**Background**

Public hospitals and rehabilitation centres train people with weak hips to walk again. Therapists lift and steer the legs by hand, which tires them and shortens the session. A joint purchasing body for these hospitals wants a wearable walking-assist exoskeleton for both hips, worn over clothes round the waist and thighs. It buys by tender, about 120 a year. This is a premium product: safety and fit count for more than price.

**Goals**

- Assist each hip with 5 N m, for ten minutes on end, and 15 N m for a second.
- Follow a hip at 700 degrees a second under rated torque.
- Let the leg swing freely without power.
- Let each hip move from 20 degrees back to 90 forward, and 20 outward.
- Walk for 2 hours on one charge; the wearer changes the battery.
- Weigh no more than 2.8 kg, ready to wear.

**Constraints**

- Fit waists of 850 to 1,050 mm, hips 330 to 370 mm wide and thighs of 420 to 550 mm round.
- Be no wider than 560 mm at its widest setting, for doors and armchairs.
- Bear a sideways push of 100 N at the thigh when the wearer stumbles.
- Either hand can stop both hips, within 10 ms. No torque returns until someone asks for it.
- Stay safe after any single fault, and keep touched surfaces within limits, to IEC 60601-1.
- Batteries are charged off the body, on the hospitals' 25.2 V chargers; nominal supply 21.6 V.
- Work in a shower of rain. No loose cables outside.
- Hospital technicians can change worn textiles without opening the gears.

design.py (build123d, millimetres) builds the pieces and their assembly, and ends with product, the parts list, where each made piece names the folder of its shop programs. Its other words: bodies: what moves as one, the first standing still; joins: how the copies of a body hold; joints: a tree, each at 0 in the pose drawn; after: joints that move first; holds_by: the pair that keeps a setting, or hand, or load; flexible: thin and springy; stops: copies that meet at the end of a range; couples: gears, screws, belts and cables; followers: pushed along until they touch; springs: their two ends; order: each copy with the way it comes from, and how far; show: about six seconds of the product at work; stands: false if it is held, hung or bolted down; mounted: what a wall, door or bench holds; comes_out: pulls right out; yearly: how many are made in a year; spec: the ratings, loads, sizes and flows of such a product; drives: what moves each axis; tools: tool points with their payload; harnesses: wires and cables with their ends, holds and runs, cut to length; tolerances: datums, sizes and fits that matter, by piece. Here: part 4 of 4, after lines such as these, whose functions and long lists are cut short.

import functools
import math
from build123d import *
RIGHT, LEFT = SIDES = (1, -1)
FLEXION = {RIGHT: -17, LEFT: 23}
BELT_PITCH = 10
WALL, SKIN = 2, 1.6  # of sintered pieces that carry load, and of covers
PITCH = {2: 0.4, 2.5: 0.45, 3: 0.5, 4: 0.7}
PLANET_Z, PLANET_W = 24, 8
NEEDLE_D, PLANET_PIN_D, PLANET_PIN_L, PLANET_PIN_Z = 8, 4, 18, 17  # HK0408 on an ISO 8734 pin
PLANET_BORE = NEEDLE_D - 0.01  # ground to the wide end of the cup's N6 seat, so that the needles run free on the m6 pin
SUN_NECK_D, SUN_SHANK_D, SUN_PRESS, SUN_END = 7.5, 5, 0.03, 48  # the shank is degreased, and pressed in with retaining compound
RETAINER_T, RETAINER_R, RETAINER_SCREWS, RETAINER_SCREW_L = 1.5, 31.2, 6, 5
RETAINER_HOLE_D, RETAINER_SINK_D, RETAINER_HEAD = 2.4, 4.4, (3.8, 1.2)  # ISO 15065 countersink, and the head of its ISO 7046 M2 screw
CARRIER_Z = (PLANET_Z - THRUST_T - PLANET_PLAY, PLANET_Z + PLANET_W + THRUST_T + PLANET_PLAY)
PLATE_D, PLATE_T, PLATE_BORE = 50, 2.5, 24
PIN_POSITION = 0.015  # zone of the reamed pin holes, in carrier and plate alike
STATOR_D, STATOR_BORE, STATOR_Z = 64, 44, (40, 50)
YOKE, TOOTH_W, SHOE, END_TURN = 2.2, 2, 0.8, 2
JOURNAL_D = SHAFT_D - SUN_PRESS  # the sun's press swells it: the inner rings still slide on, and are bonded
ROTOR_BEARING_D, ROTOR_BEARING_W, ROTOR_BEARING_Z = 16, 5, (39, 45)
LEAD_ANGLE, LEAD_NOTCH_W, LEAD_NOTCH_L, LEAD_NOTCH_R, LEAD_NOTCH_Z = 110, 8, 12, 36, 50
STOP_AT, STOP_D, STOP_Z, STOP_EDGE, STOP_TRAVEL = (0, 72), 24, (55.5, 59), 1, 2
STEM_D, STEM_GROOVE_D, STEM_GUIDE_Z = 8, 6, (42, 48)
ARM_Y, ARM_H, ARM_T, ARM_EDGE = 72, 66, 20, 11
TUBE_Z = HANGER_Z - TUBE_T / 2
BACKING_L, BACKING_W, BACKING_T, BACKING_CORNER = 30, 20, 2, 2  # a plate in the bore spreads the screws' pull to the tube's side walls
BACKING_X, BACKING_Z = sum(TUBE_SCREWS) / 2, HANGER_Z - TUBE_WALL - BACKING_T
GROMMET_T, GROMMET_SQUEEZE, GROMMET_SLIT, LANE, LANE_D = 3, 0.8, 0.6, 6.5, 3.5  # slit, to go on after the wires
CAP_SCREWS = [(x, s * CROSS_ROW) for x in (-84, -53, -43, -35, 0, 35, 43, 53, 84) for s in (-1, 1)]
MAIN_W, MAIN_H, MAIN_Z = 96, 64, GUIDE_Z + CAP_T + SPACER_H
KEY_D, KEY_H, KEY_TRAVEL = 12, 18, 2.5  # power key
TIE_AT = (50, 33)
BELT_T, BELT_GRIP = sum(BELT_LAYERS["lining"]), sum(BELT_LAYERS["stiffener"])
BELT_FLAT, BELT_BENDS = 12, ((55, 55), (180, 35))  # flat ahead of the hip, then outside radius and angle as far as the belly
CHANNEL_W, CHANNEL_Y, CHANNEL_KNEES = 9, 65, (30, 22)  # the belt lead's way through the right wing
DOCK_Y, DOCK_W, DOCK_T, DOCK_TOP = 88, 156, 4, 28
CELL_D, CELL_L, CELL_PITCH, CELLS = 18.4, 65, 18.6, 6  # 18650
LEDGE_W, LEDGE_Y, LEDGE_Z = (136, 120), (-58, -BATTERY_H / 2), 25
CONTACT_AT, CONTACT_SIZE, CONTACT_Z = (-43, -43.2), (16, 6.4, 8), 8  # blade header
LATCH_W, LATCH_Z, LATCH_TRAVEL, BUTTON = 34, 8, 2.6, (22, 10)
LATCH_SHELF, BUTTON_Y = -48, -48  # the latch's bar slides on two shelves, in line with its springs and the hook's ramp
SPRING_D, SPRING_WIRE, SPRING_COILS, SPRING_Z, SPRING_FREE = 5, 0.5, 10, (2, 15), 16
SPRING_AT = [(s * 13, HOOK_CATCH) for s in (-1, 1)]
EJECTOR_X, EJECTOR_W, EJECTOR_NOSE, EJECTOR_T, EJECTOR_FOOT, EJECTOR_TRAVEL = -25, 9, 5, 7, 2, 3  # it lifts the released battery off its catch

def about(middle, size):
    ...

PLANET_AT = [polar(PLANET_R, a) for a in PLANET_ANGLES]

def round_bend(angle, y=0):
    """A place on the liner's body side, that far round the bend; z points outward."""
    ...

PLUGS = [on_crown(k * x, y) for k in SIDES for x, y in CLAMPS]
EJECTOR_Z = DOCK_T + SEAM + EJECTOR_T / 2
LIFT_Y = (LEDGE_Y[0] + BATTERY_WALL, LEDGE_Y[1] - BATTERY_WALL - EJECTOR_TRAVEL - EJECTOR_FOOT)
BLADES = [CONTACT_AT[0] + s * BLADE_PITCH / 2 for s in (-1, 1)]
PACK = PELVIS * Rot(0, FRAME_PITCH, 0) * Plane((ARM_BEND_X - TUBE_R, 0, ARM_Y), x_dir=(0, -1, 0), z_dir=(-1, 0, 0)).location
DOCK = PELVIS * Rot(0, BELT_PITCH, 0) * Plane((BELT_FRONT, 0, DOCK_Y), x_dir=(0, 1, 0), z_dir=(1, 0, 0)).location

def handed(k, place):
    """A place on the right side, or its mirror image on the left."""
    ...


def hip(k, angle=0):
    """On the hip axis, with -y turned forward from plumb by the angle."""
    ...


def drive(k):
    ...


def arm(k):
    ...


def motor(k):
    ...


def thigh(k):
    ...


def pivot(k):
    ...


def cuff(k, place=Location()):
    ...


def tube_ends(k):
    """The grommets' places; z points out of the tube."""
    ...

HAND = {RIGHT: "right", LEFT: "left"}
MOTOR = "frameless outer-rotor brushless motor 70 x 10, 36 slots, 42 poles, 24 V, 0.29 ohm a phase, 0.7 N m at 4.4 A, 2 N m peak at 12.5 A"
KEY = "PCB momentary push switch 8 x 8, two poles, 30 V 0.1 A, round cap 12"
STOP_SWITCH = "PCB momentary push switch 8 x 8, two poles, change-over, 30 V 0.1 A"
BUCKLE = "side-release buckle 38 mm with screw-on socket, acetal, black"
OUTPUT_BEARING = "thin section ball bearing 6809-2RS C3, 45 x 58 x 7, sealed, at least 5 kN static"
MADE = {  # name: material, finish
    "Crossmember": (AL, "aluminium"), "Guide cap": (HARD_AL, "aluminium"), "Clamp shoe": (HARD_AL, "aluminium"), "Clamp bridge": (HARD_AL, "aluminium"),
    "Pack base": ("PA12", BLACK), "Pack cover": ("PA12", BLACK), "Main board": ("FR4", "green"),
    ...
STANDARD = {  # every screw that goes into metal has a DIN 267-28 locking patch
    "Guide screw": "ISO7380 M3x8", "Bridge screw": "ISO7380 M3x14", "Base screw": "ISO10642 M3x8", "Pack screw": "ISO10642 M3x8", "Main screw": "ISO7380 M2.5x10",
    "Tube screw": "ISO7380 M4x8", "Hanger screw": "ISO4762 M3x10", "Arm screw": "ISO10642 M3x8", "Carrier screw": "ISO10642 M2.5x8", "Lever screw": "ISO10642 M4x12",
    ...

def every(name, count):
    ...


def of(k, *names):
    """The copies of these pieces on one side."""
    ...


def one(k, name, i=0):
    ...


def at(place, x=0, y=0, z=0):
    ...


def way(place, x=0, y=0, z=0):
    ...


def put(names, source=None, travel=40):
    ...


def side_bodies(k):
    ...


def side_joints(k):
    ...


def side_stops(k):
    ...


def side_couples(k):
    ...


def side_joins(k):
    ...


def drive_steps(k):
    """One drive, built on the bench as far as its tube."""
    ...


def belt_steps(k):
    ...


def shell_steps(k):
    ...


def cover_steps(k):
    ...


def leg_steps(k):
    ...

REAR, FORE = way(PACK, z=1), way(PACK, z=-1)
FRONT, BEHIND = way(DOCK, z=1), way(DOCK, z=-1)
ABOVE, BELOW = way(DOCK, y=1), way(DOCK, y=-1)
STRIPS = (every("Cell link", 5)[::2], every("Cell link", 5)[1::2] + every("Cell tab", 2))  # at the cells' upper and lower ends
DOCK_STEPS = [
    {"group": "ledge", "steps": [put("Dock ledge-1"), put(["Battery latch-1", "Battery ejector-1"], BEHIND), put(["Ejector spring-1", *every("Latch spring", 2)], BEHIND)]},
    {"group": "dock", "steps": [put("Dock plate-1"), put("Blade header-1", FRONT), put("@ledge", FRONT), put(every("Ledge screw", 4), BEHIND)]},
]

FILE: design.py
BATTERY_STEPS = [
    {"group": "cell block", "steps": [put("Battery board-1"), put(["Blade socket-1", "Cell insulator-1"], FRONT), put(every("Cell thermistor", 3), FRONT),
                                      *[put(copy, FRONT) for copy in every("Cell", CELLS)],
                                      put(every("Cell ring", CELLS)[::2], ABOVE), put(every("Cell ring", CELLS)[1::2], BELOW),
                                      put(STRIPS[0], ABOVE), put(STRIPS[1], BELOW), put("Cell pad-1", ABOVE), put("Cell pad-2", BELOW)]},
    {"group": "battery pack", "steps": [put("Battery lid-1"), put("@cell block", BEHIND), put(every("Battery board screw", 2), BEHIND), put("Battery tray-1", BEHIND),
                                        put(every("Battery screw", 4), BEHIND)]},
    {**put("@battery pack", way(DOCK, y=1), 100), "aside": {"Battery latch-1": [LATCH_TRAVEL * v for v in BEHIND]}},
]
BATTERY = ["Battery tray-1", "Battery lid-1", *every("Battery screw", 4), "Battery board-1", *every("Battery board screw", 2), "Blade socket-1", "Cell insulator-1",
           *every("Cell", CELLS), *every("Cell link", 5), *every("Cell tab", 2), *every("Cell thermistor", 3), *every("Cell ring", CELLS), *every("Cell pad", 2)]


# Electrics
#   VBAT, 21.6 V, 3 Ah, slow 12 A fuse: six cells, battery board, blade contacts, belt lead, XT30 pair in the right drive, frame lead, main board J1.
#   The battery is charged off the body, through its blade socket, on a 25.2 V charger that is no part of the product.
#   VBUS, 21.6 V, slow 7 A fuse a side (1.5 A at rated torque, 8 A for a second at peak): main board J2 and J3, a bus harness in each tube, driver board J1.
#   Walking asks 2.5 N m r.m.s. of a hip: 4 W of work, 4.5 W of heat and 1 W for its boards. With the main board that is 20 W, or 2.7 hours on 55 usable Wh.
#   +3V3, 2 A: a converter on the main board and one on each driver board. The power key starts the first and the watchdog keeps it on, so a break of supply leaves it off.
#   Each motor: three half bridges on its driver board (J2), 4.4 A and 12.5 A peak, by its own phase leads. It coasts unless its controller turns the bridges on.
#   Rotor and hip encoders: SPI ports J3 and J4 of the driver board, a seven-wire lead each. The inertial sensor is on the main board.
#   A loop runs through the break contacts of both stop keys. Once it is broken, or the watchdog trips, both gate drivers and VBUS are off within 5 ms and stay off.
#   Only a hand arms them: one press of the power key switches on, the next arms, and a long one switches off. There is no brake.
#   Rated torque costs 17 W of heat, which may bring the plate to its limit in about ten minutes from cold; stairs and chairs ask it for seconds. There is no fan.
#   No torque is given past 100 degrees of flexion, where the fork comes near the cover.
#   A thermistor on each encoder board reads the motor cup, or the plate at the wearer's hip; the driver cuts the torque back from 80 and 40 degrees C, and gives none from 43 at the plate.
BUS_PINS = ("VBUS", "LOOP", "CANH", "GND", "ENABLE", "CANL")
MAIN_PINS = {RIGHT: ("VBUS_R", "HOLD", "CANH", "GND", "LINK", "CANL"), LEFT: ("VBUS_L", "LINK", "CANH", "GND", "RUN", "CANL")}
ENCODER_PINS = ("+3V3", "GND", "CS", "SCK", "MISO", "MOSI", "HEAT")
PORT_PINS = {ref: [f"{net}_{port}" if net in ("CS", "HEAT") else net for net in ENCODER_PINS] for ref, port in (("J3", "A"), ("J4", "B"))}
PHASE_PINS = ("U", "V", "W")
LEAD_LENGTHS = {"phases": 40, "rotor": 44, "hip": 60, "pack": 48, "loop": 70, "tube": 232, "drive": {RIGHT: 92, LEFT: 130}, "plug": 70, "belt": (38, 30.3, 40.7, 40.7, 28.1, 25)}
TAPES = (20, 50, 90, 130, 158)  # along the right wing
BELT_PLUG = drive(RIGHT) * Pos(0, 57.5, WALL + 2.8)  # the frame lead's loop lets the pair be drawn out through the liner, to change the wing


def through_tube(k, lane):
    """Holds and run from the main board to the front of a tube, in its upper (1) or lower (-1) lane."""
    front, rear = tube_ends(k)
    holds = {"tie": {"tie": "Pack base-1", "at": at(PACK, k * TIE_AT[0], lane * TIE_AT[1], -1.9), "along": way(PACK, x=-k), "after": "Base screw-4"},
             "rear": {"by": one(k, "Tube grommet", 1), "at": at(rear, 0, lane * LANE, GROMMET_T / 2), "along": way(rear, z=-1), "after": one(k, "Tube grommet", 1)},
             "front": {"by": one(k, "Tube grommet"), "at": at(front, 0, lane * LANE, GROMMET_T / 2), "along": way(front, z=1), "after": one(k, "Tube grommet")}}
    in_pack = lambda *points: [at(PACK, k * x, lane * y, z) for x, y, z in points]
    in_tube = [at(arm(k) * handed(k, round_bend(angle, ARM_Y + lane * LANE)), z=TUBE_Z) for angle in (90, 68, 45, 22, 0)]
    past_plate = [at(arm(k), k * x, ARM_Y + lane * LANE, TUBE_Z - BACKING_T / 2) for x in about(BACKING_X, BACKING_L)]
    return holds, ["main", LEAD_LENGTHS["pack"], *in_pack((65, 23, 16), (69, 28, 7), (63, 32, -1)), "tie",
                   LEAD_LENGTHS["loop"], *in_pack((28, 33, 0), (16, 20, 0), (26, 7, 0)), "rear", LEAD_LENGTHS["tube"], *in_tube, *past_plate, "front"]


def between_nets(first, second):
    return first if first == second else f"{first}>{second}"


def bus_harness(k):
    holds, run = through_tube(k, 1)
    to_socket = ((34, 58, 43), (27, 63, 49)) if k == RIGHT else ((29, 60, 44), (12, 61, 46), (-2, 60, 47), (-14, 62, 49))
    over_board = [at(drive(k), k * x, y, z) for x, y, z in ((31, 72, 8), (34, 60, 14), (35, 57, 30), *to_socket)]
    kinds = (("AWG20 red", 1.5), ("AWG26 white", 0.01), ("AWG26 yellow", 0.05), ("AWG20 black", 1.5), ("AWG26 grey", 0.01), ("AWG26 green", 0.05))
    return {"name": f"Bus {HAND[k]}", "after": one(k, "Arm tube"), "holds": holds,
            "ends": {"main": {"board": "Main board-1", "ref": "J2" if k == RIGHT else "J3", "after": "Main screw-4", "fitted_in_place": True},
                     "driver": {"board": one(k, "Driver board"), "ref": "J1", "after": one(k, "Driver screw", 3)}},
            "runs": [{"via": [*run, LEAD_LENGTHS["drive"][k], *over_board, "driver"], "cover": "twisted"}],
            "wires": [[between_nets(*nets), f"main.{pin}", f"driver.{pin}", f"{kind} silicone", amps] for pin, (*nets, (kind, amps)) in enumerate(zip(MAIN_PINS[k], BUS_PINS, kinds), 1)]}


def in_channel(along):
    """A place in the foam of the right wing, that far round from the hip."""
    place, x = hip(RIGHT, -BELT_PITCH) * Pos(BELT_FLAT, 0, -BELT_T / 2), BELT_FLAT
    for outside, angle in BELT_BENDS:
        radius = outside - BELT_T / 2
        place *= Pos(0, 0, -radius) * Rot(0, min(angle, max(0, math.degrees((along - x) / radius))), 0) * Pos(0, 0, radius)
        x += radius * math.radians(angle)
    share = min(1, max(0, (along - CHANNEL_KNEES[0]) / (x - sum(CHANNEL_KNEES))))
    return place * Pos(0, CHANNEL_Y + share * (DOCK_Y + CONTACT_AT[1] - CHANNEL_Y))


def supply_wires(first, second):
    return [[net, f"{first}.{pin}", f"{second}.{pin}", f"AWG16 {colour} PTFE", 3] for pin, net, colour in ((1, "GND", "black"), (2, "VBAT", "red"))]


def belt_plug(side, mate, after):
    return {"on": "Arm liner right-1", "by": "XT30", "at": at(BELT_PLUG), "out": way(BELT_PLUG, x=side), "row": way(BELT_PLUG, y=1), "mates": mate, "after": after}


def frame_harness():
    holds, run = through_tube(RIGHT, -1)
    loop = [at(drive(RIGHT), *point) for point in ((21, 64, 9), (18, 58, 11), (8, 58, 14), (-8, 58, 15), (-17, 57, 10))]
    return {"name": "Frame lead", "after": "Arm tube-1", "holds": holds,
            "ends": {"main": {"board": "Main board-1", "ref": "J1", "after": "Main screw-4"}, "plug": belt_plug(-1, "Belt lead.plug", "@right liner")},
            "runs": [[*run, LEAD_LENGTHS["plug"], *loop, "plug"]], "wires": supply_wires("main", "plug")}


def belt_harness():
    """Sleeved where the wing bends; its last tape lies under the stiff dock, so that the soldered ends never flex."""
    holds, run, last = {}, ["plug"], None
    for i, (along, length) in enumerate(zip(TAPES, LEAD_LENGTHS["belt"]), 1):
        holds[f"tape {i}"] = {"by": "tape", "on": "Belt cover right-1", "at": at(in_channel(along)), "after": "@dock",
                              "along": list(in_channel(along + 1).position - in_channel(along - 1).position)}
        run += [length, *([at(in_channel(x)) for x in range(last + 10, along - 5, 10)] if last else [at(drive(RIGHT), 27, 59, 0.5)]), f"tape {i}"]
        last = along
    tail = lambda x: at(DOCK, x, CONTACT_AT[1], CONTACT_Z - 1.5)
    return {"name": "Belt lead", "after": "Blade header-1", "holds": holds,
            "ends": {"plug": belt_plug(1, "Frame lead.plug", "Belt screw-3"),
                     "dock": {"on": "Blade header-1", "by": "solder", "at": tail(CONTACT_AT[0]), "out": BEHIND, "pins": {"1": tail(BLADES[0]), "2": tail(BLADES[1])}}},
            "runs": [{"via": run[:4], "cover": "bonded"}, {"via": run[3:], "cover": "sleeve"}, {"via": [run[-1], LEAD_LENGTHS["belt"][-1], "dock"], "cover": "bonded"}],
            "wires": supply_wires("plug", "dock")}


def phase_harness(k):
    notch = motor(k) * Rot(0, 0, LEAD_ANGLE)
    return {"name": f"Phases {HAND[k]}", "after": one(k, "Driver screw", 3),
            "ends": {"motor": {"on": one(k, "Motor winding"), "by": "lead", "at": at(notch, STATOR_D / 2 - 1, 0, STATOR_Z[1] + END_TURN + 0.5), "out": way(notch, x=1), "row": way(notch, y=-1), "pitch": 2},
                     "driver": {"board": one(k, "Driver board"), "ref": "J2"}},
            "runs": [["motor", LEAD_LENGTHS["phases"], at(drive(k), -14, 50, 52), "driver"]],
            "wires": [[net, f"motor.{pin}", f"driver.{pin}", f"AWG20 {colour} silicone", 4.4] for pin, (net, colour) in enumerate(zip(PHASE_PINS, ("blue", "yellow", "black")), 1)]}


def encoder_harness(k, i):
    kind, side = ("rotor", "hip")[i], k * (-1) ** i
    ref, colours = "J3" if side > 0 else "J4", ("red", "black", "white", "yellow", "green", "blue", "grey")
    points = ([(9, 47, 36), (16, 53, 38), (21, 56, 40)], [(0, 45, 28), (7, 46, 38), (19, 50, 40)])[i]
    return {"name": f"{kind.capitalize()} encoder {HAND[k]}", "after": one(k, "Encoder board", i),
            "ends": {"sensor": {"board": one(k, "Encoder board", i), "ref": "J1"},
                     "driver": {"board": one(k, "Driver board"), "ref": ref, "after": f"@{HAND[k]} sensor",
                                "keyed": "the rotor's short lead goes to the front socket; the driver finds a swap by the 8:1 between the two angles"}},
            "runs": [{"via": ["sensor", LEAD_LENGTHS[kind], *[at(drive(k), side * x, y, z) for x, y, z in points], "driver"], "cover": "twisted"}],
            "wires": [[between_nets(*nets), f"sensor.{pin}", f"driver.{pin}", f"AWG30 {colour} PTFE", 0.02]
                      for pin, (*nets, colour) in enumerate(zip(ENCODER_PINS, PORT_PINS[ref], colours), 1)]}


HARNESSES = [frame_harness(), belt_harness(), *[harness for k in SIDES for harness in (bus_harness(k), phase_harness(k), encoder_harness(k, 0), encoder_harness(k, 1))]]


def stride(right, left, seconds, **more):
    return {"move": {"right hip": right - FLEXION[RIGHT], "left hip": left - FLEXION[LEFT], **{name.replace("_", " "): v for name, v in more.items()}}, "seconds": seconds}


product = {
    "name": "Hip walking-assist exoskeleton",
    "yearly": 120,
    "pieces": {
        **{name: {"folder": name.lower().replace(" ", "_"), "material": material, "finish": finish} for name, (material, finish) in MADE.items()},
        **{name: {"bought": size, "finish": "blackened steel"} for name, size in STANDARD.items()},
        **{f"{name} insert": {"bought": "INSERT M3x4"} for name in ("Pack", "Arm", "Cover", "Tip", "Belt")},
        **{f"{name} magnet": {"bought": "MAGNET 6x2.5"} for name in ("Hip", "Rotor")},  # magnetised across
        **{f"Rotor bearing {ring}": {"bought": "BEARING 688"} for ring in ("outer", "inner")},
        **{f"Output bearing {ring}": {"bought": OUTPUT_BEARING, "material": "bearing steel", "finish": "ground steel", "grams": grams} for ring, grams in (("outer", 24), ("inner", 16))},
        **{f"{name} spacer": {"bought": "round spacer M2.5 x 5, bore 2.7, outside 5, nylon", "material": "PA6", "finish": "white plastic", "grams": 0.1} for name in ("Main", "Driver")},
        "Cell": {"bought": "lithium-ion cell 18650, 3.6 V, 3 Ah, 20 A, steel can in an insulating sleeve", "material": "steel", "finish": "nickel", "grams": 46},
        "Motor stator": {"bought": MOTOR, "material": "laminated silicon steel", "finish": "steel", "grams": 73},
        "Motor winding": {"bought": MOTOR, "material": "copper", "finish": "copper", "grams": 42},
        "Motor rotor": {"bought": MOTOR, "material": "steel ring with neodymium magnets", "finish": "nickel", "grams": 49},
        "Planet pin": {"bought": "hardened dowel pin 4 m6 x 18, steel, ISO 8734", "material": "hardened steel", "finish": "ground steel", "grams": 1.8},
        "Thrust washer": {"bought": "shim ring 4 x 8 x 0.5, steel, DIN 988", "material": "steel", "finish": "steel", "grams": 0.15},
        "Needle bearing": {"bought": "drawn cup needle bearing HK0408, 4 x 8 x 8", "material": "bearing steel", "finish": "bright steel", "grams": 1.6},
        "Rotor circlip": {"bought": "shaft circlip DIN 471 8 x 0.8, groove 7.6 x 0.9", "material": "spring steel", "finish": "blackened spring steel", "grams": 0.24, "flexible": True},
        "Hinge bush": {"bought": "flanged plain bush 6 x 8 x 8, flange 12, plastic", "material": "filled pa6 with solid lubricant", "finish": "dark grey plastic", "grams": 0.35},
        "Retainer screw": {"bought": "cross-recessed countersunk screw ISO 7046 M2 x 5", "material": "steel", "finish": "blackened steel", "grams": 0.14,
                           "threads": [{"male": True, "d": 2, "pitch": PITCH[2], "from": [0, 0, -RETAINER_HEAD[1]], "to": [0, 0, -RETAINER_SCREW_L]}]},
        **{name: {"bought": f"slotted spring pin ISO 8752 {size}, heavy duty", "material": "spring steel", "finish": "oiled spring steel", "grams": grams, "flexible": True}
           for name, size, grams in (("Tube pin", "4 x 8", 0.47), ("Stop pin", "3 x 14", 0.46))},
        "Belt washer": {"bought": "large or penny washer ISO7093 M3, 9 x 0.8, zinc steel", "material": "steel", "finish": "zinc steel", "grams": 0.35},
        "Cell thermistor": {"bought": "NTC thermistor 10k, B 3435, epoxy bead 3, radial leads", "material": "epoxy", "finish": "black plastic", "grams": 0.05},
        "Clamp plug": {"bought": "rubber grommet, blind, for an 8 mm hole, 8 x 5, 1.5 mm panel", "material": "rubber", "finish": "black rubber", "grams": 0.52, "flexible": True},
        "Key switch": {"bought": KEY, "material": "pa66", "finish": "black plastic", "grams": 0.85},
        "Stop switch": {"bought": STOP_SWITCH, "material": "pa66", "finish": "black plastic", "grams": 0.75},
        "Stop plunger": {"bought": STOP_SWITCH, "material": "pom", "finish": "white plastic", "grams": 0.06},
        "Power key": {"bought": KEY, "material": "pom", "finish": "dark grey plastic", "grams": 1},
        "Blade header": {"bought": "battery blade header, 2 poles, pitch 5, 30 V 16 A, solder tails", "material": "PBT with brass blades", "finish": "black plastic", "grams": 2},
        "Blade socket": {"bought": "battery blade receptacle for boards, 2 poles, pitch 5, 30 V 16 A", "material": "PBT with bronze contacts", "finish": "black plastic", "grams": 2},
        "Buckle socket": {"bought": BUCKLE, "material": "pom", "finish": "black plastic", "grams": 6.4},
        "Buckle plug": {"bought": BUCKLE, "material": "pom", "finish": "black plastic", "grams": 5.6},
    },
    "bodies": {"pack": ["Crossmember-1"], **side_bodies(RIGHT), **side_bodies(LEFT), "battery": BATTERY, "latch": ["Battery latch-1"], "ejector": ["Battery ejector-1"],
               "power key": ["Power key-1"]},
    "joins": [
        *side_joins(RIGHT), *side_joins(LEFT),
        ["Pad tape-1", "Pack base-1", "glue"], ["Pad tape-2", "Back pad-1", "glue"], ["Back lining-1", "Back pad-1", "glue"],
        ["Pad tape-2", "Pad tape-1", "glue"],  # hook-and-loop, peeled off by hand
        ["Hook tape-1", "Belt lining right-1", "sew"], ["Loop tape-1", "Belt cover left-1", "sew"], ["Dock plate-1", "Belt cover right-1", "sew"],
        *[[insert, "Pack cover-1", "press"] for insert in every("Pack insert", 6)],  # melted in
        ["Key switch-1", "Main board-1", "solder"], ["Key membrane-1", "Pack cover-1", "glue"], *[[plug, "Pack cover-1", "snap"] for plug in every("Clamp plug", len(PLUGS))],
        *[[part, "Battery board-1", "solder"] for part in ("Blade socket-1", *every("Cell link", 5), *every("Cell tab", 2), *every("Cell thermistor", 3))],
        *[[f"Cell thermistor-{i // 2 + 1}", f"Cell-{i + 1}", "glue"] for i in range(CELLS)],
        ["Cell insulator-1", "Battery board-1", "glue"], *[[copy, "Cell insulator-1", "glue"] for copy in every("Cell", CELLS)],
        *[[*pair, "glue"] for pair in zip(every("Cell ring", CELLS), every("Cell", CELLS))],  # rings and pads are self-adhesive
        *[[pad, strip, "glue"] for pad, strips in zip(every("Cell pad", 2), STRIPS) for strip in strips],
        *[[f"Cell link-{i}", f"Cell-{i + j}", "weld"] for i in range(1, CELLS) for j in (0, 1)], ["Cell tab-1", "Cell-1", "weld"], ["Cell tab-2", f"Cell-{CELLS}", "weld"],  # spot welds
    ],
    "joints": [
        *side_joints(RIGHT), *side_joints(LEFT),
        {"name": "battery latch", "type": "slide", "on": "right arm", "moves": "latch", "at": at(DOCK, 0, BUTTON_Y, LEDGE_Z), "axis": BEHIND, "range": [0, LATCH_TRAVEL]},
        {"name": "battery", "type": "slide", "on": "right arm", "moves": "battery", "at": at(DOCK, z=DOCK_T), "axis": way(DOCK, y=1), "range": [0, 80], "comes_out": True,
         "after": {"battery latch": LATCH_TRAVEL}, "holds_by": ["Battery latch-1", "Battery tray-1"]},
        {"name": "ejector", "type": "slide", "on": "right arm", "moves": "ejector", "at": at(DOCK, EJECTOR_X, LEDGE_Y[1], EJECTOR_Z), "axis": way(DOCK, y=1), "range": [0, EJECTOR_TRAVEL]},
        {"name": "power key", "type": "slide", "on": "pack", "moves": "power key", "at": at(PACK, z=MAIN_Z + KEY_H), "axis": FORE, "range": [0, KEY_TRAVEL]},
    ],
    "stops": [
        *side_stops(RIGHT), *side_stops(LEFT),
        {"joint": "battery latch", "at": 0, "between": ["Battery latch-1", "Dock ledge-1"]}, {"joint": "battery latch", "at": LATCH_TRAVEL, "between": ["Battery latch-1", "Dock plate-1"]},
        {"joint": "battery", "at": 0, "between": ["Battery tray-1", "Dock ledge-1"]}, {"joint": "ejector", "at": EJECTOR_TRAVEL, "between": ["Battery ejector-1", "Dock ledge-1"]},
    ],
    "followers": [{"joint": "ejector", "between": ["Battery ejector-1", "Battery tray-1"], "toward": 1},
                  *[{"joint": f"{HAND[k]} stop plunger", "between": of(k, "Stop plunger", "Stop key"), "toward": -1} for k in SIDES]],
    "couples": side_couples(RIGHT) + side_couples(LEFT),
    "springs": [
        *[{"copy": copy, "from": ["right arm", at(DOCK, *spot, SPRING_Z[0])], "to": ["latch", at(DOCK, *spot, SPRING_Z[1])]} for copy, spot in zip(every("Latch spring", 2), SPRING_AT)],
        {"copy": "Ejector spring-1", "from": ["right arm", at(DOCK, EJECTOR_X, LIFT_Y[0], EJECTOR_Z)], "to": ["ejector", at(DOCK, EJECTOR_X, LIFT_Y[1], EJECTOR_Z)]},
        *[{"copy": one(k, "Stop spring"), "from": [f"{HAND[k]} arm", at(drive(k), *STOP_AT, STEM_GUIDE_Z[1])], "to": [f"{HAND[k]} stop key", at(drive(k), *STOP_AT, STOP_Z[0])]} for k in SIDES],
    ],
    # 0.7 and 2 N m at the motor, 8:1 at 95%; the speed holds at rated torque down to 18 V; no brake, since the leg must swing without power
    "drives": [{"joint": f"{HAND[k]} hip", "by": of(k, "Motor stator", "Motor rotor"), "rated": 5, "peak": 15, "speed": 700, "brake": False} for k in SIDES],
    "tools": [{"on": one(k, "Cuff plate"), "at": at(cuff(k)), "payload_kg": 0} for k in SIDES],  # it assists the legs and carries no payload
    "harnesses": HARNESSES,
    "tolerances": {
        **{name: {"features": [{"at": at(Pos(*spot, z)), "size": "H7", "position": PIN_POSITION} for spot in PLANET_AT]}
           for name, z in (("Planet carrier", (PLANET_PIN_Z + CARRIER_Z[0]) / 2), ("Carrier plate", PLATE_T / 2))},
        "Planet gear": {"features": [{"at": [PLANET_BORE / 2, 0, PLANET_W / 2], "size": "JS5"}]},
        "Sun gear": {"features": [{"at": [(SUN_SHANK_D + SUN_PRESS) / 2, 0, ROTOR_BEARING_Z[1]], "size": "h5"}]},
        "Rotor hub": {"features": [{"at": [d / 2, 0, ROTOR_BEARING_Z[1]], "size": band} for d, band in ((SUN_SHANK_D, "H6"), (JOURNAL_D, "h6"))]},
    },
    "order": [
        put("Crossmember-1"),
        *[step for k in SIDES for step in (*drive_steps(k), put(f"@{HAND[k]} drive", [0, -k, 0], 70))],
        put("Guide cap-1", REAR), put(every("Guide screw", len(CAP_SCREWS)), REAR),
        *[put(of(k, name), REAR) for k in SIDES for name in ("Clamp shoe", "Clamp bridge", "Bridge screw", "Width clamp")],
        put("Pack base-1", FORE), put(every("Base screw", 4), FORE),
        {"group": "controller", "steps": [put("Main board-1"), put(["Key switch-1", "Power key-1"], REAR)]},
        put(every("Main spacer", 4), REAR), put("@controller", REAR), put(every("Main washer", 4), REAR), put(every("Main screw", 4), REAR),
        *shell_steps(RIGHT), *shell_steps(LEFT), *belt_steps(LEFT), *DOCK_STEPS, *belt_steps(RIGHT), *cover_steps(RIGHT), *cover_steps(LEFT),
        {"group": "pack lid", "steps": [put("Pack cover-1"), put(every("Pack insert", 6), FORE), put("Key membrane-1", REAR),
                                        *[put(plug, way(PACK * place, z=1)) for plug, place in zip(every("Clamp plug", len(PLUGS)), PLUGS)]]},
        put("@pack lid", REAR, 60), put(every("Pack screw", 6), FORE), put("Pad tape-1", FORE),
        {"group": "back cushion", "steps": [put("Back pad-1"), put("Pad tape-2", REAR), put("Back lining-1", FORE)]}, put("@back cushion", FORE),
        *leg_steps(RIGHT), *leg_steps(LEFT), *BATTERY_STEPS,
    ],
    "show": [
        stride(28, -18, 0.7, right_pad_tilt=6), stride(-19, 28, 0.7, right_pad_tilt=0), stride(28, -18, 0.7, left_pad_tilt=-8),
        stride(5, 0, 0.8, right_abduction=18, left_abduction=8, left_pad_tilt=0), stride(85, -5, 1.2, right_abduction=0, left_abduction=0),
        stride(-10, 85, 1.2), stride(FLEXION[RIGHT], FLEXION[LEFT], 0.8),
    ],
    "stands": False,
    "mounted": ["Back lining-1"],  # the wearer's pelvis bears this and both wings of the belt
    "spec": {"grams": 2800, "volts": 21.6, "run_hours": 2,
             "loads": [{"on": "Tip block-1", "newtons": 65, "way": way(thigh(RIGHT), x=-1), "at": at(pivot(RIGHT))},  # peak torque, at the cuff
                       {"joint": "left hip", "newton_metres": 15}]},
}
